**Hand-over after the customer visit: refrigerated and heated circulating bath**

The customer supplies contract test laboratories. They put sample racks in a temperature-controlled bath and also pump its liquid through jacketed vessels beside it. They would take 2,000 a year.

**What it must do**
- Run from -30 to 200 °C on water, glycol mix or silicone oil, and hold within ±0.1 °C.
- Hold at least 12 L to the rim. A rack 100 × 190 mm and 150 mm high goes in from above, under a lid.
- Heat 11 L of water from 20 to 80 °C within an hour. Take out 400 W at 20 °C.
- Send at least 10 L/min through short hoses to an outside vessel and back.

**What it must fit**
- A bench space 450 mm wide, 650 mm deep with cords and hose fittings, and 750 mm high.
- Two people carry it: 45 kg dry at most.
- One 120 V, 15 A socket. Room air is 5 to 30 °C.
- Two male 1/4-18 NPT connections at the rear, plus tails for 3/8 inch hose (9.5 mm bore). Draining is also by 3/8 inch hose.

**How it gets treated**
- Flasks of up to 8 kg are parked on top. Hoses and cords get tugged, say 50 N.
- It runs unattended overnight. Low liquid or overheating must cut the heat even if the software hangs. They want IEC 61010-1.
- Technicians clean the bath often. They must be able to take out everything that pumps and heats without calling a refrigeration engineer.

**Money**
Factory cost should stay under 1,300 dollars. They won't pay for special tooling unless it earns its keep at this volume.

---

## What the socket and the bench leave us

The 15 A socket sets the heater. The compressor, its fan and the valve draw 3.3 A and the pump 0.6 A. An 1,100 W heater adds 9.2 A, which makes 13.1 A. A 1,500 W heater would bring the total to 16.4 A.

Heating 11 L of water by 60 K takes 11 × 4,186 × 60 / 1,100 = 2,510 s, or 42 minutes before losses. That leaves 18 minutes for losses.

The other cases are a 200 °C tank beside insulation and electronics, a -30 °C tank in damp air, a filled bath with a flask on top, and a tugged hose.

## Main choices

| Choice | Taken | Weighed against it | Why that loses |
|---|---|---|---|
| Place of the cold plant | Under the tank | Beside the tank | Insulated tank 318 mm + compressor 150 mm = 468 mm, over the 450 mm limit |
| Pump | Hung from above, bearings over the liquid | Pump through the tank wall | Needs a wet shaft seal from -30 to 200 °C, above live parts |
| Tank | Drawn in one piece | Folded and welded | About 0.9 m of leak-tight corner seam each, 1.8 km a year |
| Refrigerant metering | Two capillaries, one switched | Electronic expansion valve | Cost: it needs its own drive and sensors |
| Refrigerant | R-134a | Propane | Relays and switches in the cabinet would need ignition protection |
| Insulation | Felt, then foam | Foam alone | The foam is good for 150 °C, the tank reaches 200 °C |

## A tank shared by a rack and a pump

The tank is 280 × 250 × 200 mm inside, 13.6 L to the rim. The rear holds pump, heater and cooling coil. The front stays clear under an opening of 115 × 216 mm.

The tank flange hangs from twelve M3 studs under the deck. Spacers 2 mm high stop the 3 mm sponge gasket at a third of squeeze.

Under the floor lie 16 mm of felt and 17 mm of foam. With conductivities of 0.045 and 0.026 W/mK and 30 °C outside, the felt takes 0.356 / 1.01 of the 170 K, or 60 K. The foam below it then sees about 140 °C, too near its limit on assumed conductivities. Round the flange there is no felt. The foam's temperature has to be tested in both places, with more felt wherever it passes 150 °C. The foam jacket's rim is sealed to the deck, so that room damp can't reach the cold felt.

## Stirring and pumping without a seal

The motor sits in a dry head above the bath. An 8 mm shaft carries a four-vane impeller of 30 mm radius. At 3,000 rpm the tip runs at 2π × 50 × 0.030 = 9.4 m/s, and ½ρv² gives 0.44 bar as an ideal figure. Real pressure will be lower.

One outlet feeds the rear port. A second, a 7.7 mm bore nozzle, blows forward under the coils and along the floor of the rack space. The heater coil lies round the pump's intake. A four-lead Pt100 and a pulsed solid-state relay do the fine control.

A perforated riser, 18 mm high, separates head and deck. Its floor is sealed round tubes and bushes and open only round the shaft. Vapour that gets through leaves by the side holes. A silicone slinger turns just below the opening in the head's floor.

Pump, heater and sensors all hang from this head. Once four cover screws, four knurled nuts and the two plugs to the cabinet are undone, it lifts out, and the refrigerant circuit stays shut.

## Cold at both ends of the range

A capillary that suits -30 °C starves the bath at 20 °C. The fine one (0.8 mm bore) is estimated at 1.1 g/s. At about 140 J/g that is 154 W, well under 400 W. So a solenoid valve adds a 1.0 mm capillary above 0 °C. Together, at the higher condensing pressure of a full load, they pass an estimated 3.8 g/s, or about 530 W.

The evaporator is fed at its lowest turn, so liquid stays in it and vapour leaves at the top. R-134a boils below atmospheric pressure under -26 °C, and a leak would draw air in. Every refrigerant joint is therefore brazed.

The condenser has 87 fins of 60 × 230 mm, about 2.2 m² of face. Loops in the suction and discharge lines let the compressor move on its rubber mounts.

## Cutting the heat without software

A float switch with two floats on one stem and a manually reset thermostat lie in series with the main board's relay, which is to feed heater and pump but isn't in the model yet. The lower float opens it when liquid runs low, the upper one when the bath is too full, and the thermostat when it is too hot.

## Materials and processes at 2,000 a year

The cost aim keeps the cabinet on standard punches and brake tools. Dedicated tools go to the drawn, moulded, extruded, die-cut and finned pieces. Panels are 1.2 mm. At about 0.7 m² of panel, 2 mm sheet would add 4.4 kg.

| Pieces | Material | Process and what it asks |
|---|---|---|
| Base, shelf, end plates (1.5 mm); rear panel, shroud, chassis (1.2 mm) | Galvanised DX51D | Turret punch; all but the shroud folded on a brake; open corners, tapped collars |
| Stays | Galvanised DX51D | Laser, brake |
| Sides, front, grille, head cover | DC01, powder-coated | Turret punch; sides and cover folded on a brake; coat masked at earthing screws |
| Deck, lid, register, impeller, pump plate | 304 | Laser; deck and impeller folded |
| Riser | 304 | Turret punch, brake |
| Tank, pump housing | 304, 1 mm | Drawn, trimmed, pierced; generous radii |
| Evaporator, fluid tubes, nozzle | 304 tube | CNC bending; radius of twice the diameter |
| Posts, shaft, coupling, hose barbs | 303 | Turned; shaft flats milled |
| Ports, reducers | Brass C360 | Turned; sockets for brazing |
| Refrigerant lines, hairpins, capillaries | Copper | Bent or wound |
| Fins; heat sink | 3003-H14; 6063-T6 | Fin press; extrusion |
| Jacket; liner and pads; gasket | Foam; felt; silicone sponge | Moulded; cut; die-cut |
| Bezel; head fan | PC-ABS V0; PA6 | Injection moulding; draft |
| Keypad; handle | Silicone; bakelite | Compression moulding |
| Window; boards | PC; FR4 | Die-cut; etched and soldered |

Bought: compressor, condenser fan, drier, solenoid valve, motor, heater, sensors, thermostat, solid-state relay, switches, drain valve, elbows, cords and fasteners.

## Building it from the floor up

1. Feet, condenser and compressor go on the base, then the refrigerant lines, fan, shelf and insulation.
2. The tank is bolted under the deck and both are lowered in. Its three legs are brazed while the frame is open all round, then lagged.
3. Rear panel, drain valve, sides, front, filter and grille follow. The panels slide up under the deck's skirt.
4. The finished head is lowered onto four studs. Cover, elbows, barbs and lid come last.

## Check against the brief

| Target | Verdict |
|---|---|
| 450 × 650 × 750 mm | Met: 399 mm over screw heads, about 550 mm with stowed cords, 637 mm high |
| 45 kg dry | To be tested; estimate 37 kg. Grips for two people have yet to be drawn |
| 12 L; rack | Met: 13.6 L; opening 115 × 216 mm, about 200 mm deep |
| -30 to 200 °C, ±0.1 °C | To be tested in 5 and 30 °C room air, with the heat on the head's electronics |
| 20 to 80 °C in an hour | To be tested; 42 min before losses |
| 400 W at 20 °C | To be tested; estimate 530 W |
| 10 L/min | In doubt: a velocity head lost in each tube and barb takes 2 × 0.064 + 2 × 0.094 = 0.32 bar of the ideal 0.44, before hoses and vessel. The barb's 7 mm bore is the narrowest point outside. Wider bores or a stronger pump to be worked out, then tested |
| 15 A socket | Met for short loads: 13.1 A running. Long loads come to 10.4 A with the heater limited as below; they and compressor starts to be tested |
| Rear connections, drain hose | Met: 1/4-18 NPT, 3/8 inch tails |
| 8 kg flask | Deck screws met: about 300 N in all, up to 150 N on one M4 screw, or 17 MPa against about 120 MPa shear yield. Deck sheet, panels and head cover to be tested |
| 50 N tug | Fluid tube met: 50 N at the barb's tip gives 50 × 77 / 47.8 = 81 MPa at the riser wall; 304 at 200 °C yields at about 145 MPa. Riser sheet, drain valve and cord grips to be tested |
| Heat cut without software | Not shown yet: the trips are wired in series, but the board's relay circuit has to be drawn; relay and trips to be tested |
| IEC 61010-1 | To be tested, with the spills below that the upper float can't stop; bare lid and deck need hot-surface guards or marks |
| Cleaning access | Met: four screws, four nuts, two plugs |
| 1,300 dollars | Not costed; bought units, and each dedicated tool against its saving, to be priced before release |

Trade-offs, and what they leave open:
- The controller has to keep the compressor off above about 55 °C, so a hot bath cools slowly at first.
- Silicone oil swells by about a fifth up to the hot end. It must be filled only to the level of about 9.5 L with the rack in, not far above the lower float's trip at about 8.3 L. Hot, it then stands at 9.5 × 1.2 = 11.4 L. Overfilled, it could spill hot over the rim, and a low-level float alone would let it. The upper float reads the level with any rack in. In hot oil it starts to lift at about 12.1 L and ends its travel 188 mm above the tank's floor. The 12 mm left below the rim hold 12 × 0.068 = 0.8 L. Much lower, it would trip on 11 L of water at 80 °C, which stands at about 11.6 L round coil and heater. It can't stop a spill when a rack is lowered into an overfilled hot bath, or when more than that 0.8 L runs back from outside once the pump stops. Both stay open: an overflow to a catch vessel has to be designed, and the customer asked how much liquid stands outside.
- 13.1 A is more than the 12 A usually allowed for long loads on a 15 A circuit. Heater and compressor must not both run flat out for hours. The controller therefore has to hold the heater to 60% of the time while the compressor runs, which gives √(0.6 × 13.1² + 0.4 × 3.9²) = 10.4 A, and keep the compressor off when heating up at full power. None of its software is in the model yet.
- The impeller hangs about 135 mm below the motor's lower bearing. Its run-out needs a test.

design.py (build123d, millimetres) builds the pieces and their assembly, and ends with product, the parts list, where each made piece names the folder of its shop programs. Its other words: bodies: what moves as one, the first standing still; joins: how the copies of a body hold; joints: a tree, each at 0 in the pose drawn; holds_by: the pair that keeps a setting, or hand, or load; loose: taken away before the rest moves; stops: copies that meet at the end of a range; cables: drawn only; order: each copy with the way it comes from, and how far; show: about six seconds of the product at work; carries: the load of its use; yearly: how many are made in a year; spec: the ratings, loads, sizes and flows of such a product; harnesses: wires and cables with their ends, holds and runs, cut to length; fills: oil, gas, sand, potting or vacuum in a vessel, not drawn. Part 1 of 3:

FILE: design.py
"""Refrigerated and heated circulating bath, 13 L, -30 to 200 C. The front faces +x."""
from math import acos, atan, cos, degrees, hypot, radians, sin

from build123d import *


X, Y, Z = Vector(1, 0, 0), Vector(0, 1, 0), Vector(0, 0, 1)
BOTH = (-1, 1)
UP = (Align.CENTER, Align.CENTER, Align.MIN)
T, HEAVY = 1.2, 1.5  # sheet gauges
M4_CLEAR, COLLAR_H, FLANGE = 4.8, 1.2, 18
COVER_GAP = 0.4  # room for the powder coat and the scatter of the bends

# Cabinet
DECK_L, DECK_W, DECK_Z, SKIRT = 433, 393, 492, 25
CASE_X, CASE_Y, FOOT_H, CASE_TOP = 213.3, DECK_W / 2 - T - COVER_GAP, 13, 479.5
CASE_H, RETURN, BASE_RIM = CASE_TOP - FOOT_H, 36, 16
FLOOR_Z = FOOT_H + HEAVY
VENT, VENT_PITCH, VENT_X, VENT_Z = 7, 10, -119, 132
SLOT, SLOT_PITCH, GRILLE_TOP = 36, 40, 255  # front and rear air slots
LID_L, LID_W, LID_X, LID_R = 137, 250, 27.5, 25
HANDLE_L, HANDLE_W, HANDLE_H, HANDLE_SPAN = 108, 15, 27, 94

# Tank and insulation
TANK_L, TANK_W, TANK_H, TANK_T, TANK_X = 280, 250, 200, 1, -38
TANK_R, TANK_FLOOR_R, TANK_LIP_R, TANK_RIM, DRAFT = 45, 15, 5, 22, 1
GASKET_T, GASKET_RIMS, SPACER_H, STUD_RIM, STUD_PITCH, RIM_HOLE = 3, (13, 7), 2, 17, 85, 4  # the spacers stop the sponge at a third of squeeze
LINER_T, LINER_HOLE, LINER_TOP, LINER_SEAM, FOAM_T, SLEEVE_D = 16, 14, -7, 0.5, 17, 28
TANK_Z = DECK_Z - T - SPACER_H
LINER_Z = TANK_Z - TANK_H - TANK_T - LINER_T
SHELF_Z, SHELF_W = LINER_Z - FOAM_T, 332

# Head
HEAD_X0, HEAD_X1, HEAD_W, HEAD_Z, HEAD_TOP, HEAD_R = -214.5, -36.5, 182, 510, 637, 10
HEAD_VENT_PITCH, HEAD_VENT_X, HEAD_VENT_Z = 10.2, -123.5, 604.5
RISER_L, RISER_W, RISER_X = 170, 176, -127.5
RISER_HOLE, RISER_PITCH, RISER_HOLES_X, RISER_HOLES_Z = 3.6, (6.7, 6.4), -125.5, 502
WALL_X, FRONT_X, CHASSIS_W, CHASSIS_H = HEAD_X0 + 0.2, -40.5, HEAD_W - 2 * (T + COVER_GAP), HEAD_TOP - T - COVER_GAP - HEAD_Z
HEAD_FLOOR, STAY_H, STAY_FOOT, STAY_FLANGE = HEAD_Z + T, 114, 36, 13
PORT_Y, PORT_Z, PORT_X, ELBOW_X, ELBOW_LEG, ELBOW_TILT = 28, 502.5, -242, -272, 21, 60
NPT_D, NPT_PITCH, NPT_TAPER, NPT_CONE, NPT_IN = 13.7, 1.411, 1 / 16, 7, 8.5  # 1/4-18 NPT, spanner-tight on PTFE tape
NPT_NOSE = [(NPT_D - 2.8, 0), (NPT_D - (NPT_CONE - 1.2) * NPT_TAPER, -1.2), (NPT_D, -NPT_CONE)]
PORT_AF, PORT_HEX, PORT_NECK, PORT_NECK_D, PORT_THREAD, PORT_BORE = 17, 7, 6, 13, 17.5, 8
BARB_AF, BARB_HEX, BARB_THREAD, BARB_STEP, BARB_ROOT, BARB_CREST, BARB_BORE = 15, 5, 13, 6, 9.5, 10.5, 7
RELIEF_D, RELIEF_L, FLUID_TUBE = 11.4, 3, (9.5, 0.9, 19)

# Bezel and boards
BEZEL_DEPTH, BEZEL_WALL, PANEL_Z, BOARD_GAP, PCB_T = 5, 2.5, 574, 8.5, 1.6
MAIN_SIZE, MAIN_HOLES = (140, 92), [(x, y) for x in (-65, 20, 65) for y in (-41, 41)]
DISPLAY, WINDOW, WINDOW_T, MAINS_HEADER, HEATER_HEADER = (28, 25), (58, 26), 1, (-54, 18), (-54, -2.5)
KEYS_AT, KEY_PITCH, KEY_D = (28, -26), 16, 10
COOLING_SIZE, COOLING_HOLES = (84, 96), [(37 * i, 43 * j) for i in BOTH for j in BOTH]

# Pump, heater and sensors
PUMP_X, PLATE_Z, PLATE_T, PLATE_D, POST_CIRCLE = -115, 390, 2, 97, 43.5
BOWL_D, BOWL_H, BOWL_T, BOWL_R, EYE_D = 68, 16, 1, 3, 22
NOZZLE_X, NOZZLE_Z, NOZZLE_L = -25, 306, 55
POST_D, POST_L, TAP_DEPTH, DRILL_DEPTH = 8, DECK_Z - PLATE_Z - PLATE_T, 9, 12
IMPELLER_R, IMPELLER_Z, VANE_H = 30, PLATE_Z - 2, 11
SHAFT_D, SHAFT_FLATS, FLATS_L, SPIGOT_D, SPIGOT_L = 8, 6, 1, 5.98, 10.5
COUPLING_D, COUPLING_L, COUPLING_BORE, COUPLING_Z, SET_SCREWS = 14, 22, 6, 499, (5.5, 16.5)
SCREW_FLAT, SCREW_FLAT_W, SLINGER = 2.5, 5, (28, COUPLING_D - 0.4, 2)
SHAFT_L = COUPLING_Z + SPIGOT_L - IMPELLER_Z + FLATS_L
MOTOR_Z, MOTOR_STACK, HEAD_FAN_Z, HEAD_FAN_D = HEAD_Z + 25, 30, 606, 64
HEATER_D, HEATER_R, HEATER_PITCH, HEATER_Z, HEATER_LEGS = 8, 42, 12, 344, (11, 64)
FLOAT_Z, HIGH_FLOAT_Z, FLOAT_H, FLOAT_TRAVEL, PROBE_L = 394, 446, 28, 10, 150
BUSH_D, SEAL_D, SEAL_T, SEAL_Z = 17, 21, 2, DECK_Z - 1.6  # the seals are squeezed by a fifth
SINK_D, SINK_H, SINK_BASE, SINK_FINS, SINK_FIN_T, SINK_PITCH, SSR_SPAN = 24, 58, 4, 14, 1.6, 8, 47.6

# Refrigeration
TUBE, LINE = (9.5, 0.7, 19), (8, 0.8, 16)  # outside, wall, bend radius
# The fine capillary is always open and alone serves a cold bath; the solenoid valve adds the other above 0 C
CAPILLARY, FINE_CAPILLARY, TWIN_PITCH = (2.2, 0.6, 14), (2.2, 0.7, 14), 3.4
SOCKET, BRAZE_GAP = 8, 0.1
FIN_T, FIN_PITCH, FINS, FIN_DEPTH, FIN_H, TUBE_PITCH, LEVELS = 0.2, 3.2, 87, 60, 230, 36, 6
CORE_X, CORE_Y, TUBE_END_Y, LINE_Y = 173, 139, 150, 174
CORE_H = SHELF_Z - HEAVY - FLOOR_Z
CORE_Z = FLOOR_Z + CORE_H / 2
LEVEL_Z = [CORE_Z + (k - (LEVELS - 1) / 2) * TUBE_PITCH for k in range(LEVELS)]
ROW_X = (CORE_X - TUBE_PITCH / 2, CORE_X + TUBE_PITCH / 2)
SHROUD_X, END_X, FAN_SIZE, FAN_DEPTH, FAN_BORE, FILTER_T = 105, 208, 180, 65, 172, 10
COIL_X, COIL_Y, COIL_Z, COIL_PITCH, COIL_TURNS, LEG_Z = 56, 82, 320, 14, 5, 185
COIL_IN, COIL_OUT, DRAIN = Vector(-108, COIL_Y), Vector(-45, 60), Vector(-150, 48)
STUB_D, STUB_WALL, STUB_Z, DRAIN_Z = 12, 1.2, LEG_Z, 155
COCK_SHANK, COCK_SEAT, COCK_L, COCK_PORT, COCK_TAIL = 24, 12, 26, 16, 34
CAPILLARY_R, CAPILLARY_PITCH, CAPILLARY_TURNS = 25, 3, 12.25
REDUCER_D, REDUCER_HEAD, MOUNT_H = 10, 4, 14

# Where the pieces stand
BASE_AT, DECK_AT = Z * FOOT_H, Z * DECK_Z
REAR_AT = Vector(-CASE_X, 0, FOOT_H + CASE_H / 2)
SIDE_AT = {s: Vector(0, s * CASE_Y, REAR_AT.Z) for s in BOTH}
FRONT_AT, GRILLE_AT = Vector(CASE_X, 0, (GRILLE_TOP + 1 + CASE_TOP) / 2), Vector(CASE_X, 0, (FOOT_H + GRILLE_TOP) / 2)
SHELF_AT, TANK_AT = Vector((END_X - CASE_X + T) / 2, 0, SHELF_Z), Vector(TANK_X, 0, TANK_Z)
END_PLATE_AT, SHROUD_AT = Vector((SHROUD_X + END_X) / 2, CORE_Y, CORE_Z), Vector(SHROUD_X - T, 0, CORE_Z)
COMPRESSOR_AT = Vector(-90, -45, FLOOR_Z + MOUNT_H)
SUCTION_AT, DISCHARGE_AT = COMPRESSOR_AT + (-45, 95, 70), COMPRESSOR_AT + (45, 95, 100)
DRIER_AT, VALVE_AT = Vector(93, LINE_Y, LEVEL_Z[0]), Vector(-17, LINE_Y, LEVEL_Z[0])
CAPILLARY_AT, DRAIN_AT = VALVE_AT - X * 30, Vector(-CASE_X, DRAIN.Y, DRAIN_Z)
DRIER_BRANCH = Vector(-60, -20)
FINE_AT = DRIER_AT + DRIER_BRANCH
LID_AT, RISER_AT, PUMP_AT = Vector(LID_X, 0, DECK_Z), Vector(RISER_X, 0, DECK_Z), X * PUMP_X
CHASSIS_AT, COVER_AT = Vector((WALL_X + FRONT_X) / 2, 0, HEAD_Z), Vector((HEAD_X0 + HEAD_X1) / 2, 0, HEAD_TOP)
OUTLET_AT, RETURN_AT = Vector(PUMP_X, -PORT_Y, PORT_Z), Vector(PUMP_X - 48, PORT_Y, PORT_Z)
FLOAT_AT, PROBE_AT = PUMP_AT + (-27, -53, HEAD_Z), PUMP_AT + (4, -65, HEAD_Z)
HEATER_ENDS = [PUMP_AT + (s * HEATER_LEGS[0], HEATER_LEGS[1], HEAD_Z) for s in BOTH]
BULB_AT = HEATER_ENDS[0] + (-7, 0, -122)
BULKHEADS = [(q, Z) for q in (*HEATER_ENDS, PROBE_AT, FLOAT_AT)]
GROMMETS = [(Vector(BULB_AT.X - 9, BULB_AT.Y, z), Z) for z in (DECK_Z, HEAD_Z)]
GUARD_AT, LINK_AT, SIGNAL_AT = Vector(WALL_X, 22, 619), Vector(WALL_X, 62, 606), Vector(WALL_X, 40, 588)
BREAKER_AT, SPEED_AT = Vector(WALL_X, 62, 562), Vector(WALL_X, -12, 583)
THERMOSTAT_AT, RESET_UP, SSR_AT = Vector(WALL_X, -54, 602), 13, Vector(WALL_X + T + SINK_D, 0, 544)
SINK_AT, TIES_AT = SSR_AT - (SINK_D, SINK_PITCH, 0), [PUMP_AT + (x, -40, HEAD_FLOOR) for x in (28, 12)]
STAY_AT = {s: Vector(WALL_X + 3 * T, s * (CHASSIS_W / 2 - T), HEAD_Z) for s in BOTH}
INLET_AT, SOCKET_AT = Vector(-CASE_X, 150, 205), Vector(-CASE_X, 100, 205)
PLUG_AT, HANK_AT = Vector(-270, 22, 358), Vector(-267, 0, 537)
INLET_PINS = {"L": (-7, 2), "N": (7, 2), "PE": (0, -2)}  # IEC 60320 C14: earth is the middle pin
BEZEL_AT = Plane((FRONT_X + BEZEL_DEPTH, 0, PANEL_Z), -Y, -X)
MAIN_AT = BEZEL_AT.offset(BEZEL_WALL + BOARD_GAP)
COOLING_AT = Plane((10 - CASE_X, 128, 110), -Y, X)

# Fastenings: where each head bears, and the way that it faces
FEET = [(Vector(195 * i, 178 * j, FOOT_H), -Z) for i in BOTH for j in BOTH]
SIDE_SCREWS = {s: [(Vector(x, s * CASE_Y, z), Y * s) for x, z in ((204, 21.5), (-205, 35), (-205, 255))] for s in BOTH}
DECK_SCREWS = {s: [(Vector(x, s * DECK_W / 2, 474.5), Y * s) for x in (204, -205)] for s in BOTH}
COVER_SCREWS = {s: [(Vector(x, s * HEAD_W / 2, 519.5), Y * s) for x in (-207, -47)] for s in BOTH}
FRONT_SCREWS = [(Vector(CASE_X + T, 168 * s, z), X) for s in BOTH for z in (275, 450)]
GRILLE_SCREWS = [(Vector(CASE_X + T, 168 * s, z), X) for s in BOTH for z in (46, 222)]
REAR_SCREWS = [(Vector(-CASE_X, y, z), -X) for z in (21.5, SHELF_Z - 10) for y in (-140, 0, 140)]
CORE_SCREWS = [(Vector(x, s * (CORE_Y + 11), FOOT_H), -Z) for s in BOTH for x in (138, 180)]
SHELF_SCREWS = [(Vector(p.X, p.Y, SHELF_Z), Z) for p, _ in CORE_SCREWS]
SHROUD_SCREWS = [(SHROUD_AT + (0, s * (CORE_Y + 11), 70 * k), -X) for s in BOTH for k in BOTH]
FAN_SCREWS = [(SHROUD_AT + (0, 76.5 * s, 76.5 * k), -X) for s in BOTH for k in BOTH]
VALVE_SCREWS = [(Vector(VALVE_AT.X + 9 * s, LINE_Y, FOOT_H), -Z) for s in BOTH]
MOUNTS = [(Vector(COMPRESSOR_AT.X + 61 * i, COMPRESSOR_AT.Y + 101.5 * j, FOOT_H), Z) for i in BOTH for j in BOTH]
COOLING_POSTS = [(COOLING_AT.from_local_coords((x, y, -10)), X) for x, y in COOLING_HOLES]
CASE_EARTH = [(Vector(-CASE_X, 178, z), X) for z in (176, 48)]
DECK_STUDS = [(Vector(x, 68 * s, DECK_Z - T), Z) for x in (-168, -62) for s in BOTH]
TANK_STUDS = [(Vector(TANK_X + x, y, DECK_Z - T), -Z) for s in BOTH for k in (-1, 0, 1) for x, y in (
    (s * (TANK_L / 2 + STUD_RIM), k * STUD_PITCH), (k * STUD_PITCH, s * (TANK_W / 2 + STUD_RIM)))]
RISER_POSTS = [(Vector(x, 46 * s, DECK_Z), Z) for x in (-177, -58) for s in BOTH]
PUMP_POSTS = [(PUMP_AT + (X * -POST_CIRCLE).rotate(Axis.Z, 120 * k) + Z * DECK_Z, Z) for k in range(3)]
MOTOR_POSTS = [(PUMP_AT + (24 * i, 24 * j, HEAD_Z), Z) for i in BOTH for j in BOTH]
HEAD_EARTH = [(Vector(WALL_X, y, 622), X) for y in (-4, -23)]
SSR_SCREWS = [(SSR_AT + (-SINK_D, s * SSR_SPAN / 2), X) for s in BOTH]
THERMOSTAT_SCREWS = [(THERMOSTAT_AT + Y * (14 * s), -X) for s in BOTH]
BEZEL_SCREWS = [(Vector(FRONT_X, 79 * s, PANEL_Z + 42 * k), X) for s in BOTH for k in BOTH]
BOARD_SCREWS = [(MAIN_AT.from_local_coords((x, y, PCB_T)), -X) for x, y in MAIN_HOLES]
HANDLE_SCREWS = [(LID_AT + Y * (s * HANDLE_SPAN / 2), -Z) for s in BOTH]
LID_WAY = Z.rotate(Axis.Y, 20)  # out from under the head
BARB_WAY = {s: Vector(0, s * sin(radians(ELBOW_TILT)), cos(radians(ELBOW_TILT))) for s in BOTH}
BARBS = [(Vector(ELBOW_X, s * PORT_Y, PORT_Z) + BARB_WAY[s] * (ELBOW_LEG - NPT_IN + BARB_THREAD), BARB_WAY[s]) for s in BOTH]


# Features that many pieces share
def places(spots, out=0):
    return [Plane(Vector(p) + way * out, z_dir=way).location for p, way in spots]


def pegs(spots, d, start, end, mode=Mode.ADD):
    with Locations(*places(spots, start)):
        Cylinder(d / 2, end - start, align=UP, mode=mode)


def holes(spots, d=M4_CLEAR, start=-3, end=3):
    pegs(spots, d, start, end, Mode.SUBTRACT)


def collars(spots, t, under=0):
    """Extruded collars, tapped M4, in a sheet that lies so far under the screw heads."""
    pegs(spots, 4 + t, -under - t - COLLAR_H, -under)
    holes(spots, 4, -under - t - COLLAR_H, -under)


def cutouts(at, way, size, pitch=(0, 0), count=(1, 1)):
    """A grid of square-cornered openings in a wall."""
    with Locations(Plane(at, Y if way.X else X, way)), GridLocations(*pitch, *count):
        Box(*size, 6, mode=Mode.SUBTRACT)


def flange(a, b, height, t, r, lap=0):
    """A bend and its leg on the edge a-b of a sheet that lies to the left of it."""
    edge = Vector(b) - Vector(a)
    section = Plane(Vector(a), edge.cross(Z), -edge)
    with BuildPart() as p:
        with BuildSketch(section), Locations((0, r + t)):
            Circle(r + t)
            Circle(r, mode=Mode.SUBTRACT)
            Rectangle(r + t, r + t, align=(Align.MIN, Align.MAX), mode=Mode.INTERSECT)
        extrude(amount=-edge.length)
        with BuildSketch(section.offset(lap)), Locations((r, r + t)):
            Rectangle(t, height - r - t, align=Align.MIN)
        extrude(amount=-edge.length - 2 * lap)
    return p.part


def tray(length, width, t, walls, up=Z, r=None, lap=0):
    """A folded sheet by its outside sizes; walls are the heights at its -y, +x, +y and -x edges."""
    r = r or t
    y0, x1, y1, x0 = (half - (r + t if h else 0) for half, h in zip((width / 2, length / 2) * 2, walls))
    corners = [(-x0, -y0), (x1, -y0), (x1, y1), (-x0, y1)]
    with BuildPart() as p:
        with BuildSketch():
            Polygon(*corners, align=None)
        extrude(amount=t)
        for k, h in enumerate(walls):
            if h:
                add(flange(corners[k], corners[(k + 1) % 4], h, t, r, lap))
    return Plane((0, 0, 0), Y if up.X else X, up) * p.part


def route(points, radius):
    with BuildLine() as line:
        FilletPolyline(*points, radius=radius)
    return line.wire()


def pipe(path, d, wall=None):
    with BuildPart() as p:
        with BuildSketch(Plane(path @ 0, z_dir=path % 0)):
            Circle(d / 2)
            if wall:
                Circle(d / 2 - wall, mode=Mode.SUBTRACT)
        sweep(path=path)
    return p.part


def bent(points, stock):
    return pipe(route(points, stock[2]), *stock[:2])


def turned(*profile):
    """A round piece from its outline of (diameter, z)."""
    with BuildPart() as p:
        with BuildSketch(Plane.XZ):
            Polygon(*[(d / 2, z) for d, z in profile], align=None)
        revolve(axis=Axis.Z)
    return p.part


def ring(d, bore, h):
    return turned((bore, 0), (d, 0), (d, h), (bore, h))


def hexagon(af, start, end, bore=0):
    with BuildPart() as p:
        with BuildSketch(Plane.XY.offset(start)):
            RegularPolygon(af / 2, 6, major_radius=False)
            if bore:
                Circle(bore / 2, mode=Mode.SUBTRACT)
        extrude(amount=end - start)
    return p.part


def axis(way=Z, at=(0, 0, 0)):
    return [(Vector(at), way)]


# Cabinet
def make_base_pan():
    with BuildPart() as p:
        add(tray(2 * (CASE_X - T), 2 * (CASE_Y - T), HEAVY, [BASE_RIM] * 4))
        with Locations(-BASE_AT):
            collars(FEET, HEAVY)
            collars([SIDE_SCREWS[s][0] for s in BOTH] + REAR_SCREWS[:3], HEAVY, T)
            holes(CORE_SCREWS + VALVE_SCREWS)
            holes(MOUNTS, 6)
    return p.part


def side_panel(s):
    with BuildPart() as p:
        add(tray(2 * CASE_X, CASE_H, T, (0, RETURN, 0, 0), Y * -s))
        with Locations(-SIDE_AT[s]):
            holes(SIDE_SCREWS[s] + DECK_SCREWS[s][1:])
            collars(DECK_SCREWS[s][:1], T, DECK_W / 2 - CASE_Y)
            collars([spot for spot in FRONT_SCREWS + GRILLE_SCREWS if spot[0].Y * s > 0], T, T)
            cutouts((VENT_X, s * CASE_Y, VENT_Z), Y, (VENT, VENT), (VENT_PITCH, VENT_PITCH), (11, 20))
    return p.part


def make_left_side():
    return side_panel(-1)


def make_right_side():
    return side_panel(1)


def make_rear_panel():
    half, low, high = CASE_Y - 3 * T, BASE_RIM + 0.5 - CASE_H / 2, CASE_H / 2
    with BuildPart() as p:
        add(tray(2 * half, CASE_H, T, [0] * 4, X))
        add(Plane.YZ * flange((half, low), (half, high), FLANGE, T, T))
        add(Plane.YZ * flange((-half, high), (-half, low), FLANGE, T, T))
        with Locations(-REAR_AT):
            for s in BOTH:
                collars(SIDE_SCREWS[s][1:], T, T)
                collars(DECK_SCREWS[s][1:], T, DECK_W / 2 - CASE_Y + T)
            holes(REAR_SCREWS)
            holes(COOLING_POSTS, 4.2)
            holes(CASE_EARTH, 4)
            holes([(q, X) for q in (SOCKET_AT, DRAIN_AT)], 16.3)
            cutouts(INLET_AT, X, (27.4, 20))  # IEC 60320 C14 snap-in inlet
            cutouts((-CASE_X, -80, VENT_Z), X, (VENT, SLOT), (VENT_PITCH, SLOT_PITCH), (18, 5))
    return p.part


def make_front_panel():
    with BuildPart() as p:
        add(tray(2 * CASE_Y - RETURN, CASE_TOP - GRILLE_TOP - 1, T, [0] * 4, X))
        with Locations(-FRONT_AT):
            holes(FRONT_SCREWS)
    return p.part


def make_grille():
    with BuildPart() as p:
        add(tray(2 * CASE_Y - RETURN, GRILLE_TOP - FOOT_H, T, [0] * 4, X))
        cutouts((0, 0, 0), X, (VENT, SLOT), (VENT_PITCH, SLOT_PITCH), (27, 5))
        with Locations(-GRILLE_AT):
            holes(GRILLE_SCREWS)
    return p.part


def make_air_filter():  # washable open-cell foam
    return tray(2 * CORE_Y, SHELF_Z - HEAVY - FOOT_H - BASE_RIM, FILTER_T, [0] * 4)


def make_tank_shelf():
    with BuildPart() as p:
        add(tray(END_X + CASE_X - T, SHELF_W, HEAVY, (FLANGE, 0, FLANGE, FLANGE), -Z))
        with Locations(-SHELF_AT):
            collars(REAR_SCREWS[3:], HEAVY, T)
            holes(SHELF_SCREWS)
            holes([(q + Z * SHELF_Z, Z) for q in (COIL_IN, COIL_OUT, DRAIN)], SLEEVE_D + 1)
    return p.part


def make_deck():  # its screws earth the painted panels, whose coat is masked there
    with BuildPart() as p:
        add(tray(DECK_L, DECK_W, T, [SKIRT] * 4, -Z, lap=1))
        with BuildSketch():  # openings under the head and the lid
            with Locations((PUMP_X, 0)):
                RectangleRounded(112, 156, 40)
            with Locations((LID_X - 2, 0)):
                RectangleRounded(LID_L - 22, LID_W - 34, LID_R)
        extrude(amount=-T, mode=Mode.SUBTRACT)
        with Locations(-DECK_AT):
            holes(DECK_SCREWS[-1] + DECK_SCREWS[1])
            holes(DECK_STUDS, 4)
    return p.part


def make_lid():
    with BuildPart() as p:
        with BuildSketch() as plan:
            Rectangle(LID_L, LID_W)
            fillet(plan.vertices().group_by(Axis.X)[-1], LID_R)
            fillet(plan.vertices().group_by(Axis.X)[0], 5)
        extrude(amount=T)
        with Locations(-LID_AT):
            holes(HANDLE_SCREWS)
    return p.part


def make_lid_register():  # centres the lid in its opening
    with BuildPart() as p:
        with BuildSketch(), Locations((-2, 0)):
            RectangleRounded(LID_L - 23, LID_W - 35, LID_R - 0.5)
        extrude(amount=-T)
        with Locations(-LID_AT):
            holes(HANDLE_SCREWS)
    return p.part


def finger_room():
    with BuildPart() as p:
        with BuildSketch(Plane.YZ) as arch:
            Trapezoid(2 * HANDLE_SPAN - HANDLE_L, HANDLE_H - 8, 85, align=(Align.CENTER, Align.MIN))
            fillet(arch.vertices().group_by(Axis.Y)[-1], 7)
        extrude(amount=HANDLE_W + 20, both=True)
    return p.part


def make_handle():
    with BuildPart() as p:
        with BuildSketch():
            RectangleRounded(HANDLE_W, HANDLE_L, 4.5)
        extrude(amount=HANDLE_H, taper=DRAFT)
        fillet(p.edges().group_by(Axis.Z)[-1], 3.5)
        add(finger_room(), mode=Mode.SUBTRACT)
        holes([(Y * (s * HANDLE_SPAN / 2), Z) for s in BOTH], 5, 0, 8)
    return p.part


# Tank and insulation
def tank_plan(grow):
    return TANK_L + 2 * grow, TANK_W + 2 * grow, TANK_R + grow


def tub(grow):
    """The tank's hollow, grown all round."""
    with BuildPart() as p:
        with BuildSketch():
            RectangleRounded(*tank_plan(grow))
        extrude(amount=-TANK_H - grow)
        fillet(p.edges().group_by(Axis.Z)[0], TANK_FLOOR_R + grow)
    return p.part


def tank_form(grow, rim=TANK_RIM):
    """All that lies above the tank's inner (0) or outer (TANK_T) skin."""
    with BuildPart() as p:
        add(tub(grow))
        with BuildSketch(Plane.XY.offset(-grow)):
            RectangleRounded(*tank_plan(rim))
        extrude(amount=20 + grow)
        lip = p.faces().filter_by(Plane.XY).sort_by(Axis.Z)[1].inner_wires()[0]
        fillet(lip.edges(), TANK_LIP_R + TANK_T - grow)
    return p.part


def tank_outlets(coil_d, drain_d):
    with Locations(X * -TANK_X):
        holes([(COIL_IN, -Z), (COIL_OUT, -Z)], coil_d, -LINER_T, TANK_H + 50)
        holes([(DRAIN, -Z)], drain_d, -LINER_T, TANK_H + 50)


def make_tank():
    with BuildPart() as p:
        add(tank_form(TANK_T))
        add(tank_form(0), mode=Mode.SUBTRACT)
        tank_outlets(TUBE[0] + BRAZE_GAP, STUB_D + BRAZE_GAP)
        with Locations(-TANK_AT):
            holes(TANK_STUDS, RIM_HOLE, end=5)
    return p.part


def make_tank_gasket():
    with BuildPart() as p:
        with BuildSketch():
            for rim, mode in zip(GASKET_RIMS, (Mode.ADD, Mode.SUBTRACT)):
                RectangleRounded(*tank_plan(rim), mode=mode)
        extrude(amount=GASKET_T)
    return p.part


def make_fibre_liner():
    with BuildPart() as p:
        with BuildSketch():
            RectangleRounded(*tank_plan(TANK_T + LINER_T))
            RectangleRounded(*tank_plan(TANK_T), mode=Mode.SUBTRACT)
            Rectangle(LINER_SEAM, TANK_W, align=(Align.CENTER, Align.MIN), mode=Mode.SUBTRACT)
        extrude(amount=TANK_Z + LINER_TOP - LINER_Z)
    return p.part


def make_floor_pad():  # two layers of the same felt
    with BuildPart() as p:
        with BuildSketch():
            RectangleRounded(*tank_plan(TANK_T))
        extrude(amount=LINER_T / 2)
        tank_outlets(LINER_HOLE, LINER_HOLE)
    return p.part


def make_foam_jacket():
    with BuildPart() as p:
        with BuildSketch(Plane.XY.offset(SPACER_H)):
            RectangleRounded(*tank_plan(TANK_T + LINER_T + FOAM_T))
        extrude(amount=SHELF_Z - TANK_Z - SPACER_H, taper=DRAFT)
        with BuildSketch(Plane.XY.offset(SPACER_H)):
            RectangleRounded(*tank_plan(TANK_RIM + 2))
        extrude(amount=LINER_TOP - SPACER_H, taper=DRAFT, mode=Mode.SUBTRACT)
        with BuildSketch(Plane.XY.offset(LINER_TOP)):
            RectangleRounded(*tank_plan(TANK_T + LINER_T + 1))
        extrude(amount=LINER_Z - TANK_Z - LINER_TOP, taper=DRAFT, mode=Mode.SUBTRACT)
        tank_outlets(SLEEVE_D, SLEEVE_D)
    return p.part


def make_drain_stub():
    return ring(STUB_D, STUB_D - 2 * STUB_WALL, TANK_Z - TANK_H - STUB_Z)


# Refrigerant circuit and fluid tubes, by their corner points
# The evaporator is fed at its lowest turn and rises, so that liquid stays in it and only vapour leaves
COIL_CORNERS = [PUMP_AT + (i * COIL_X, j * COIL_Y) for i, j in ((-1, 1), (-1, -1), (1, -1), (1, 1))] * COIL_TURNS
COIL_PLAN = [COIL_IN, *COIL_CORNERS[:-2], Vector(COIL_OUT.X, -COIL_Y), COIL_OUT]
COIL_PATH = [q - PUMP_AT for q in (COIL_IN, *[q + Z * (COIL_Z - LEG_Z + k * COIL_PITCH / 4) for k, q in enumerate(COIL_PLAN)], COIL_OUT)]
HAIRPIN, RETURN_BEND = (*TUBE[:2], TUBE_PITCH / 2), (*LINE[:2], TUBE_PITCH / 2)
HAIRPIN_LEG, RETURN_LEG = TUBE_END_Y + CORE_Y + 6, 2 * SOCKET
LOOP_X, DISCHARGE_LOOP, SUCTION_LOOP = 20, (110, 25), (147, 85, 60)  # loops let the compressor move on its mounts
DISCHARGE_PATH = [Vector(q) - DISCHARGE_AT for q in (
    DISCHARGE_AT - Y * SOCKET, (DISCHARGE_AT.X, DISCHARGE_LOOP[0], DISCHARGE_AT.Z), *[(LOOP_X, y, DISCHARGE_AT.Z) for y in DISCHARGE_LOOP],
    (LOOP_X, DISCHARGE_LOOP[1], LEVEL_Z[-1]), (LOOP_X, LINE_Y, LEVEL_Z[-1]),
    (ROW_X[0], LINE_Y, LEVEL_Z[-1]), (ROW_X[0], TUBE_END_Y - SOCKET, LEVEL_Z[-1]))]
LIQUID_PATH = [(-SOCKET, 0, 0), (ROW_X[0] - DRIER_AT.X, 0, 0), (ROW_X[0] - DRIER_AT.X, TUBE_END_Y - SOCKET - LINE_Y, 0)]
SUCTION_END = COIL_OUT + Z * (LEG_Z + SOCKET) - SUCTION_AT
SUCTION_PATH = [(0, -SOCKET, 0), (0, SUCTION_LOOP[1], 0), (0, *SUCTION_LOOP[1:]), SUCTION_LOOP,
                *[(x, SUCTION_END.Y, SUCTION_LOOP[2]) for x in (SUCTION_LOOP[0], SUCTION_END.X)], SUCTION_END]
PORT_SEAT = PORT_HEX + PORT_NECK - SOCKET
DRAIN_PATH = [(COCK_SEAT, 0, 0), (DRAIN.X - DRAIN_AT.X, 0, 0), (DRAIN.X - DRAIN_AT.X, 0, STUB_Z + SOCKET - DRAIN_Z)]
OUTLET_PATH = [(0, 0, PLATE_Z - PORT_Z), (0, 0, 0), (PORT_X + PORT_SEAT - OUTLET_AT.X, 0, 0)]
RETURN_PATH = [(0, 0, PLATE_Z + 10 - PORT_Z), (0, 0, 0), (PORT_X + PORT_SEAT - RETURN_AT.X, 0, 0)]
NOZZLE_PATH = [(NOZZLE_X, 0, PLATE_Z - BOWL_H - NOZZLE_Z), (NOZZLE_X, 0, 0), (NOZZLE_X + NOZZLE_L, 0, 0)]
CAPILLARY_IN = SOCKET + 3  # its ends stand clear of the braze
TWIN_HOLES = [(X * (s * TWIN_PITCH / 2), Z) for s in BOTH]
CAPILLARY_END, FINE_END = (COIL_IN + q + Z * (LEG_Z + CAPILLARY_IN) - at for (q, _), at in zip(TWIN_HOLES, (CAPILLARY_AT, FINE_AT)))


def make_evaporator_coil():
    return bent(COIL_PATH, TUBE)


def u_tube(leg, stock):
    d, wall, r = stock
    with BuildLine() as line:
        Line((-r, 0), (-r, leg))
        ThreePointArc((-r, leg), (0, leg + r), (r, leg))
        Line((r, leg), (r, 0))
    return pipe(line.wire(), d, wall)


def make_hairpin():
    return u_tube(HAIRPIN_LEG, HAIRPIN)


def make_return_bend():
    return u_tube(RETURN_LEG, RETURN_BEND)


def make_discharge_line():
    return bent(DISCHARGE_PATH, LINE)


def make_liquid_line():
    return bent(LIQUID_PATH, LINE)


def make_suction_line():
    return bent(SUCTION_PATH, LINE)


def sleeve(at, points, stock, leg_d):
    """Slit lagging along a tube, and on up the tank's leg through the foam to the felt."""
    leg = Vector(points[-1][0], points[-1][1], -at.Z)
    with BuildPart() as p:
        add(bent([*points, leg + Z * LINER_Z], (SLEEVE_D, (SLEEVE_D - stock[0]) / 2, stock[2])))
        holes(axis(Z, leg), leg_d, LEG_Z, LINER_Z)
    return p.part


def make_suction_sleeve():
    return sleeve(SUCTION_AT, [(0, 0, 0), *SUCTION_PATH[1:-1]], LINE, TUBE[0])


def make_drain_sleeve():
    return sleeve(DRAIN_AT, [(COCK_SHANK + 6, 0, 0), DRAIN_PATH[1]], FLUID_TUBE, STUB_D)


def make_inlet_sleeve():  # its lower end is glued shut round the capillaries
    with BuildPart() as p:
        pegs(axis(), SLEEVE_D, -80, LINER_Z - LEG_Z)
        holes(axis(), TUBE[0], -REDUCER_HEAD, LINER_Z - LEG_Z)
        holes(TWIN_HOLES, CAPILLARY[0], -80, 0)
    return p.part


def make_drain_tube():
    return bent(DRAIN_PATH, FLUID_TUBE)


def make_outlet_tube():
    return bent(OUTLET_PATH, FLUID_TUBE)


def make_return_tube():
    return bent(RETURN_PATH, FLUID_TUBE)


def make_stirring_nozzle():  # its jet passes under both coils and sweeps the floor of the working space
    return bent(NOZZLE_PATH, FLUID_TUBE)


def capillary(stock, end):
    with BuildLine() as line:
        coil = Helix(CAPILLARY_PITCH, CAPILLARY_TURNS * CAPILLARY_PITCH, CAPILLARY_R, mode=Mode.PRIVATE)
        coil = Location((end.X + CAPILLARY_R, -CAPILLARY_R, 0), (0, 0, 90)) * coil
        Line((CAPILLARY_IN, 0), coil @ 0)
        add(coil)
        FilletPolyline(coil @ 1, (end.X, end.Y, (coil @ 1).Z), end, radius=stock[2])
    return pipe(line.wire(), *stock[:2])


def make_capillary():
    return capillary(CAPILLARY, CAPILLARY_END)


def make_fine_capillary():  # wound the other way
    return capillary(FINE_CAPILLARY, Vector(FINE_END.Y, FINE_END.X, FINE_END.Z)).mirror(Plane((0, 0, 0), z_dir=X - Y))


def capillary_bush(spots):
    with BuildPart() as p:
        add(turned((0, -REDUCER_HEAD), (REDUCER_D, -REDUCER_HEAD), (REDUCER_D, 0), (LINE[0], 0),
                   (LINE[0], SOCKET - 0.5), (LINE[0] - 1, SOCKET), (0, SOCKET)))
        holes(spots, CAPILLARY[0] + BRAZE_GAP, -REDUCER_HEAD, SOCKET)
    return p.part


def make_reducer():
    return capillary_bush(axis())


def make_twin_reducer():
    return capillary_bush(TWIN_HOLES)


def make_fin_pack():  # the stack of collared fins as one solid
    with BuildPart() as p:
        with Locations(*[Z * (k * FIN_PITCH) for k in range(FINS)]):
            Box(FIN_DEPTH, FIN_H, FIN_T, align=UP)
        with GridLocations(TUBE_PITCH, TUBE_PITCH, 2, LEVELS):
            pegs(axis(), TUBE[0] + 2 * FIN_T, 0, (FINS - 1) * FIN_PITCH + FIN_T)
            holes(axis(), TUBE[0], 0, FINS * FIN_PITCH)
    return p.part


def make_end_plate():
    with BuildPart() as p:
        add(tray(END_X - SHROUD_X, CORE_H, HEAVY, (FLANGE, 0, FLANGE, FLANGE), Y))
        with Locations(-END_PLATE_AT):
            holes([((x, CORE_Y, z), Y) for x in ROW_X for z in LEVEL_Z], TUBE[0])
            collars(CORE_SCREWS[2:] + SHELF_SCREWS[2:], HEAVY, HEAVY)
            collars(SHROUD_SCREWS[2:], HEAVY, T)
    return p.part


def make_fan_shroud():
    with BuildPart() as p:
        add(tray(2 * (CORE_Y + FLANGE), CORE_H - 2, T, [0] * 4, X))
        holes(axis(X), FAN_BORE)
        with Locations(-SHROUD_AT):
            holes(SHROUD_SCREWS)
            collars(FAN_SCREWS, T)
    return p.part


# Head
def make_riser():
    with BuildPart() as p:
        add(tray(RISER_L, RISER_W, T, [HEAD_Z - DECK_Z] * 4))
        with Locations(-RISER_AT):
            for s in BOTH:
                cutouts((RISER_HOLES_X, s * RISER_W / 2, RISER_HOLES_Z), Y, (RISER_HOLE, RISER_HOLE), RISER_PITCH, (22, 2))
            for q in (OUTLET_AT, RETURN_AT):  # tube seats
                seat = Vector(RISER_X - RISER_L / 2, q.Y, PORT_Z)
                holes(axis(X, seat), FLUID_TUBE[0] + BRAZE_GAP)
                cutouts(seat + Z * 5, X, (FLUID_TUBE[0] + BRAZE_GAP, 10))
            holes(DECK_STUDS + PUMP_POSTS)
            holes(RISER_POSTS, 7.1)
            holes(axis(Z, PUMP_AT + DECK_AT), SHAFT_D + 2)
            holes(BULKHEADS, BUSH_D + 0.5, -20, 0)
            holes(GROMMETS[:1], 7.1)
        with BuildSketch(), Locations(*[(q.X - RISER_X - 2.7, q.Y) for q in (OUTLET_AT, RETURN_AT)]):
            SlotOverall(12.4, FLUID_TUBE[0] + 0.2)  # close round the tubes' bends, for a seal weld
        extrude(amount=T, mode=Mode.SUBTRACT)
    return p.part


def make_chassis():
    with BuildPart() as p:
        add(tray(FRONT_X - WALL_X, CHASSIS_W, T, (FLANGE, CHASSIS_H) * 2))
        fillet(p.edges().filter_by(Axis.X).group_by(Axis.Z)[-1], HEAD_R - 2)
        with Locations(-CHASSIS_AT):
            collars(COVER_SCREWS[-1] + COVER_SCREWS[1], T, (HEAD_W - CHASSIS_W) / 2)
            collars(BEZEL_SCREWS + [(q - X * T, -X) for q, _ in SSR_SCREWS], T)
            holes(DECK_STUDS + RISER_POSTS, end=22)
            holes(THERMOSTAT_SCREWS + axis(X, THERMOSTAT_AT + Z * RESET_UP))
            holes(MOTOR_POSTS, 7.1)
            holes(HEAD_EARTH, 4)
            holes(axis(Z, PUMP_AT + Z * HEAD_Z), SLINGER[0] + 2)  # the slinger all but shuts this hole
            holes(BULKHEADS, 10.3)
            holes(GROMMETS[1:], 7.1)
            holes([(q, X) for q in (GUARD_AT, LINK_AT, THERMOSTAT_AT)], 16.3)
            holes(axis(X, SIGNAL_AT), 12.3)
            cutouts(BREAKER_AT, X, (22.2, 30.2))
            cutouts(SPEED_AT, X, (19.2, 12.9))
            cutouts((FRONT_X, 0, PANEL_Z), X, (MAIN_SIZE[0] + 4, MAIN_SIZE[1] + 4))
            for s in BOTH:  # room air to the heat sink
                cutouts((WALL_X, SINK_AT.Y, SINK_AT.Z + 17 * s), X, (VENT, VENT), (VENT_PITCH, VENT_PITCH), (10, 2))
            for at in TIES_AT:
                cutouts(at, Z, (5, 3), (0, 8), (1, 2))
    return p.part


def make_right_stay():  # braces the rear wall against a pull on the cords
    with BuildPart() as p:
        with BuildSketch(Plane.XZ):
            Polygon((0, 15), (8, 15), (8, 3), (STAY_FOOT, 3), (STAY_FOOT, FLANGE), (7, STAY_H), (0, STAY_H), align=None)
        extrude(amount=T)
        add(Plane.XZ * flange((0, STAY_H), (0, 15), STAY_FLANGE, T, T))
    return p.part


def make_left_stay():
    return make_right_stay().mirror(Plane.XZ)


def make_head_cover():  # earthed by its screws, where the coat is masked
    with BuildPart() as p:
        add(tray(HEAD_X1 - HEAD_X0, HEAD_W, T, (HEAD_TOP - HEAD_Z, 0) * 2, -Z, HEAD_R))
        with Locations(-COVER_AT):
            for s in BOTH:
                holes(COVER_SCREWS[s])
                cutouts((HEAD_VENT_X, s * HEAD_W / 2, HEAD_VENT_Z), Y, (VENT, VENT), (HEAD_VENT_PITCH,) * 2, (14, 3))
    return p.part


def make_bezel():
    middle, wells = (0, HEAD_Z + CHASSIS_H / 2 - PANEL_Z), [(q.Y, q.Z - PANEL_Z) for q, _ in BEZEL_SCREWS]
    back, inside = Plane.XY.offset(BEZEL_DEPTH), Plane.XY.offset(BEZEL_WALL)
    with BuildPart() as p:
        with BuildSketch(back), Locations(middle):
            RectangleRounded(CHASSIS_W, CHASSIS_H, HEAD_R)
        extrude(amount=-BEZEL_DEPTH, taper=DRAFT)
        with BuildSketch(back), Locations(middle):
            RectangleRounded(CHASSIS_W - 4, CHASSIS_H - 4, HEAD_R - 2)
        extrude(amount=BEZEL_WALL - BEZEL_DEPTH, taper=DRAFT, mode=Mode.SUBTRACT)
        with BuildSketch(inside), Locations(*wells):
            Circle(6.5)
        extrude(amount=BEZEL_DEPTH - BEZEL_WALL, taper=DRAFT)
        with BuildSketch(inside), Locations(*MAIN_HOLES):
            Circle(3.2)
        extrude(amount=BOARD_GAP, taper=DRAFT)
        fillet(p.edges().filter_by_position(Axis.Z, BEZEL_WALL - 0.1, BEZEL_WALL + 0.1), 0.7)
        with BuildSketch(), Locations(*wells):
            Circle(4.5)
        extrude(amount=BEZEL_DEPTH - 2, taper=DRAFT, mode=Mode.SUBTRACT)
        holes([(q, Z) for q in wells], end=BEZEL_DEPTH)
        holes([(q, Z) for q in MAIN_HOLES], 2.3, 2, 12)
        with Locations(DISPLAY):
            Box(WINDOW[0] + 0.4, WINDOW[1] + 0.4, WINDOW_T, align=UP, mode=Mode.SUBTRACT)
            Box(WINDOW[0] - 8, WINDOW[1] - 8, BEZEL_WALL, align=UP, mode=Mode.SUBTRACT)
        with Locations(KEYS_AT), GridLocations(KEY_PITCH, 0, 4, 1):
            holes(axis(), KEY_D + 0.6)
    return p.part


def make_display_window():
    return tray(*WINDOW, WINDOW_T, [0] * 4)


def make_keypad():  # four keys on a thin web over the board's switches
    with BuildPart() as p:
        with BuildSketch(Plane.XY.offset(BOARD_GAP)):
            RectangleRounded(4 * KEY_PITCH + 6, 21, 4)
        extrude(amount=-BOARD_GAP, taper=DRAFT)
        with BuildSketch(Plane.XY.offset(BOARD_GAP)):
            RectangleRounded(4 * KEY_PITCH + 2, 17, 2)
        extrude(amount=0.8 - BOARD_GAP, taper=DRAFT, mode=Mode.SUBTRACT)
        with BuildSketch(), GridLocations(KEY_PITCH, 0, 4, 1):
            Circle(KEY_D / 2)
        extrude(amount=-BEZEL_WALL - 1.5, taper=2)
    return p.part


def bare_board(size, mounting):
    with BuildPart() as p:
        Box(*size, PCB_T, align=UP)
        holes([(q, Z) for q in mounting], 3.2)
    return p.part


def make_main_board():
    with BuildPart() as p:
        add(bare_board(MAIN_SIZE, MAIN_HOLES))
        holes([(Vector(q) + (-3.2, peg * s), Z) for q, peg in ((MAINS_HEADER, 6.2), (HEATER_HEADER, 8)) for s in BOTH], 3)
    return p.part


def make_cooling_board():
    return bare_board(COOLING_SIZE, COOLING_HOLES)


def make_heat_sink():
    with BuildPart() as p:
        with BuildSketch():
            with Locations((SINK_D - SINK_BASE / 2, 0)):
                Rectangle(SINK_BASE, (SINK_FINS - 1) * SINK_PITCH + SINK_FIN_T)
            with Locations((SINK_D / 2, 0)), GridLocations(0, SINK_PITCH, 1, SINK_FINS):
                Rectangle(SINK_D, SINK_FIN_T)
        extrude(amount=SINK_H / 2, both=True)
        with Locations(-SINK_AT):
            holes(SSR_SCREWS, 4.5, SINK_D - SINK_BASE, SINK_D)
    return p.part


# Pump
def make_head_fan():
    with BuildPart() as p:
        add(turned((0, 0), (HEAD_FAN_D, 0), (HEAD_FAN_D, 1.6), (11, 1.6), (10.6, 10), (0, 10)))
        with BuildSketch(Plane.XY.offset(1.6)), PolarLocations(HEAD_FAN_D / 2 - 10, 8):
            Rectangle(18, 1.6)
        extrude(amount=12, taper=DRAFT)
        fillet([e for w in p.faces().filter_by(Plane.XY).sort_by(Axis.Z)[1].inner_wires() for e in w.edges()], 0.5)
        with BuildSketch(Plane.XY.offset(2)):  # D bore, tight on the motor shaft
            Circle(SPIGOT_D / 2 - 0.02)
            split(bisect_by=Plane.YZ.offset(SCREW_FLAT), keep=Keep.BOTTOM)
        extrude(amount=8, mode=Mode.SUBTRACT)
        with BuildSketch(Plane.XY.offset(10)):  # a spring ring closes this slit
            Rectangle(1.2, 12)
        extrude(amount=-6, taper=DRAFT, mode=Mode.SUBTRACT)
    return p.part


def tapped_end(at, way):
    holes(axis(way, at), 3.3, 0, DRILL_DEPTH)
    holes(axis(way, at), 4, 0, TAP_DEPTH)


def screw_flat(z, width=SCREW_FLAT_W):
    with Locations((SCREW_FLAT + 1, 0, z)):
        Box(2, SHAFT_D, width, mode=Mode.SUBTRACT)


def make_coupling():
    with BuildPart() as p:
        add(ring(COUPLING_D, COUPLING_BORE, COUPLING_L))
        holes([(Z * z, X) for z in SET_SCREWS], 4, 0, COUPLING_D)
    return p.part


def make_pump_shaft():
    shoulder = SHAFT_L - SPIGOT_L
    with BuildPart() as p:
        add(turned((0, 0), (SHAFT_D, 0), (SHAFT_D, shoulder), (SPIGOT_D, shoulder), (SPIGOT_D, SHAFT_L - 0.5),
                   (SPIGOT_D - 1, SHAFT_L), (0, SHAFT_L)))
        tapped_end((0, 0, 0), Z)
        with GridLocations(0, SHAFT_FLATS + 4, 1, 2):
            Box(SHAFT_D, 4, FLATS_L, align=UP, mode=Mode.SUBTRACT)
        screw_flat(shoulder + SET_SCREWS[0])
    return p.part


def make_slinger():
    return ring(*SLINGER)


def make_impeller():
    with BuildPart() as p:
        with BuildSketch():
            Rectangle(16, 16)
            with PolarLocations(0, 4), Locations((0, -8)):
                Rectangle(IMPELLER_R, 7, align=Align.MIN)
        extrude(amount=T)
        with PolarLocations(0, 4):
            add(flange((IMPELLER_R, -1), (11, -1), VANE_H, T, T))
        with BuildSketch():
            Circle(SHAFT_D / 2 + 0.1)
            Rectangle(2 * SHAFT_D, SHAFT_FLATS + 0.2, mode=Mode.INTERSECT)
        extrude(amount=T, mode=Mode.SUBTRACT)
    return p.part


def make_pump_post():
    with BuildPart() as p:
        Cylinder(POST_D / 2, POST_L, align=UP)
        tapped_end((0, 0, 0), Z)
        tapped_end(Z * POST_L, -Z)
    return p.part


def make_pump_plate():
    with BuildPart() as p:
        add(ring(PLATE_D, SHAFT_D + 3, PLATE_T))
        holes(axis(Z, Y * -PORT_Y), FLUID_TUBE[0] + 0.2)
        with Locations(-PUMP_AT - DECK_AT):
            holes(PUMP_POSTS)
    return p.part


def bowl_form(grow, d=PLATE_D):
    """All that lies above the pump housing's inner (0) or outer (BOWL_T) skin."""
    r = BOWL_D / 2 + grow
    with BuildPart() as p:
        with BuildSketch(Plane.XZ) as half:
            Polygon((0, -BOWL_H - grow), (r, -BOWL_H - grow), (r, -grow), (d / 2, -grow), (d / 2, 15), (0, 15), align=None)
            floor, lip = half.vertices().filter_by_position(Axis.X, r - 0.1, r + 0.1).sort_by(Axis.Y)
            fillet(floor, BOWL_R + grow)
            fillet(half.vertices().sort_by_distance(lip)[0], BOWL_R + BOWL_T - grow)
        revolve(axis=Axis.Z)
    return p.part

def make_pump_housing():
    with BuildPart() as p:
        add(bowl_form(BOWL_T))
        add(bowl_form(0), mode=Mode.SUBTRACT)
        holes(axis(Z, Z * -BOWL_H), EYE_D)
        holes(axis(Z, (NOZZLE_X, 0, -BOWL_H)), FLUID_TUBE[0] + BRAZE_GAP)
        with Locations(-PUMP_AT - DECK_AT):
            holes(PUMP_POSTS)
    return p.part


# Fittings
def pipe_thread(length, s=1):
    """Outline of a 1/4-18 NPT male end, from its shoulder."""
    nose = [(d, length + z) for d, z in reversed(NPT_NOSE)]
    return [(d, s * z) for d, z in ((RELIEF_D, 0), (RELIEF_D, RELIEF_L), (NPT_D, RELIEF_L), *nose)]


def make_port():
    back = -PORT_HEX - PORT_NECK
    with BuildPart() as p:
        add(turned((0, back), (PORT_NECK_D, back), (PORT_NECK_D, 0), *pipe_thread(PORT_THREAD), (0, PORT_THREAD)))
        add(hexagon(PORT_AF, -PORT_HEX, 0))
        holes(axis(), PORT_BORE, back, PORT_THREAD)
        holes(axis(), FLUID_TUBE[0] + BRAZE_GAP, back, -PORT_SEAT)
    return p.part


BARB_TEETH = [(BARB_CREST, BARB_HEX), (BARB_CREST, BARB_HEX + BARB_STEP), (BARB_ROOT, BARB_HEX + 2 * BARB_STEP - 2),
              (BARB_ROOT, BARB_HEX + 2 * BARB_STEP), (BARB_CREST, BARB_HEX + 2 * BARB_STEP), (BARB_ROOT, BARB_HEX + 3 * BARB_STEP)]


def make_hose_barb():  # for 3/8 inch hose
    with BuildPart() as p:
        add(turned((0, -BARB_THREAD), *pipe_thread(BARB_THREAD, -1)[::-1], *BARB_TEETH, (0, BARB_TEETH[-1][1])))
        add(hexagon(BARB_AF, 0, BARB_HEX))
        holes(axis(), BARB_BORE, -BARB_THREAD, BARB_TEETH[-1][1])
    return p.part


# Bought units, by their outsides
def make_elbow():
    with BuildPart() as p:
        add(bent([X * ELBOW_LEG, (0, 0, 0), Z * ELBOW_LEG], (18.5, 4.5, 10)))
        pegs(axis(X) + axis(Z), 21, ELBOW_LEG - 7, ELBOW_LEG)
        holes(axis(X) + axis(Z), NPT_D, ELBOW_LEG - 10, ELBOW_LEG)
    return p.part


def make_drain_valve():  # its hose tail points down
    tail = axis(Y, Z * COCK_PORT)
    with BuildPart() as p:
        add(hexagon(22, 0, COCK_L))
        pegs(axis(), 16, -COCK_SHANK, 0)
        pegs(tail, BARB_ROOT, 0, COCK_TAIL)
        for k in (1, 2):
            pegs(tail, BARB_CREST, COCK_TAIL - k * BARB_STEP, COCK_TAIL - k * BARB_STEP + 2)
        holes(tail, BARB_BORE, 0, COCK_TAIL)
        holes(axis(), BARB_BORE, -COCK_SHANK, COCK_L)
        holes(axis(), FLUID_TUBE[0], -COCK_SHANK, -COCK_SEAT)
        holes(axis(), 14.05, 6, COCK_L)
    return p.part


def make_drain_lever():
    with BuildPart() as p:
        pegs(axis(), 14, 6, COCK_L + 4)
        with BuildSketch(Plane.XY.offset(COCK_L + 4)), Locations(X * 10):
            SlotOverall(36, 16)
        extrude(amount=6)
        holes(axis(), BARB_BORE, 0, COCK_PORT + 4)
        holes(axis(X, Z * COCK_PORT), BARB_BORE - 0.2, 0, 8)
    return p.part


def make_union_nut():  # with its ferrule
    with BuildPart() as p:
        add(hexagon(19, -8, 6, FLUID_TUBE[0]))
        holes(axis(), 16, -8, 0)
    return p.part


def make_foot():
    return turned((4.2, 0), (24, 0), (20, FOOT_H), (10, FOOT_H), (10, 4), (4.2, 4))


def make_compressor():
    stubs = [(q - COMPRESSOR_AT, Y) for q in (SUCTION_AT, DISCHARGE_AT)]
    with BuildPart() as p:
        with BuildSketch(Plane.XY.offset(2)):
            SlotOverall(180, 150, rotation=90)
        extrude(amount=175)
        fillet(p.edges().group_by(Axis.Z)[-1], 55)
        fillet(p.edges().group_by(Axis.Z)[0], 35)
        with BuildSketch():
            RectangleRounded(150, 231, 14)
        extrude(amount=3)
        with Locations((5, 95, 75)):
            Box(50, 50, 55)  # starter, overload and terminals
        pegs(stubs, TUBE[0], -35, 0)
        pegs(axis(-Y, Z * 100), 6.4, 80, 125)  # process tube, pinched and brazed shut after charging
        holes(stubs, LINE[0] + BRAZE_GAP, -SOCKET - 4, 0)
        with Locations(-COMPRESSOR_AT):
            holes(MOUNTS, 16, 0, 20)
    return p.part


def make_compressor_mount():  # grommet and steel sleeve as one solid
    return turned((6.2, 0), (28, 0), (28, MOUNT_H), (16, MOUNT_H), (16, MOUNT_H + 3), (19, MOUNT_H + 3), (16, MOUNT_H + 7), (6.2, MOUNT_H + 7))


def make_fan_frame():
    with BuildPart() as p:
        with BuildSketch():
            RectangleRounded(FAN_SIZE, FAN_SIZE, 10)
        extrude(amount=4)
        pegs(axis(), FAN_SIZE - 2, 0, FAN_DEPTH)
        holes(axis(), FAN_BORE, 0, FAN_DEPTH)
        with Locations(Z * (FAN_DEPTH - 4)), PolarLocations(0, 2, 45, 180):
            Box(FAN_BORE + 2, 8, 4, align=UP)
        pegs(axis(), 70, FAN_DEPTH - 12, FAN_DEPTH)
        pegs(axis(), 12, 12, FAN_DEPTH)
        with Locations((FAN_SIZE / 2, 0, FAN_DEPTH - 12)):
            Box(8, 24, 16)
        holes([((q.Y, q.Z - CORE_Z), Z) for q, _ in FAN_SCREWS], end=4)
    return p.part


def make_fan_rotor():
    with BuildPart() as p:
        pegs(axis(), 70, 6, FAN_DEPTH - 12.1)
        with Locations(Z * 29), PolarLocations(56, 5):
            Box(52, 52, 2, rotation=(35, 0, 0))
        holes(axis(), 12.1, 11.9, FAN_DEPTH)
    return p.part
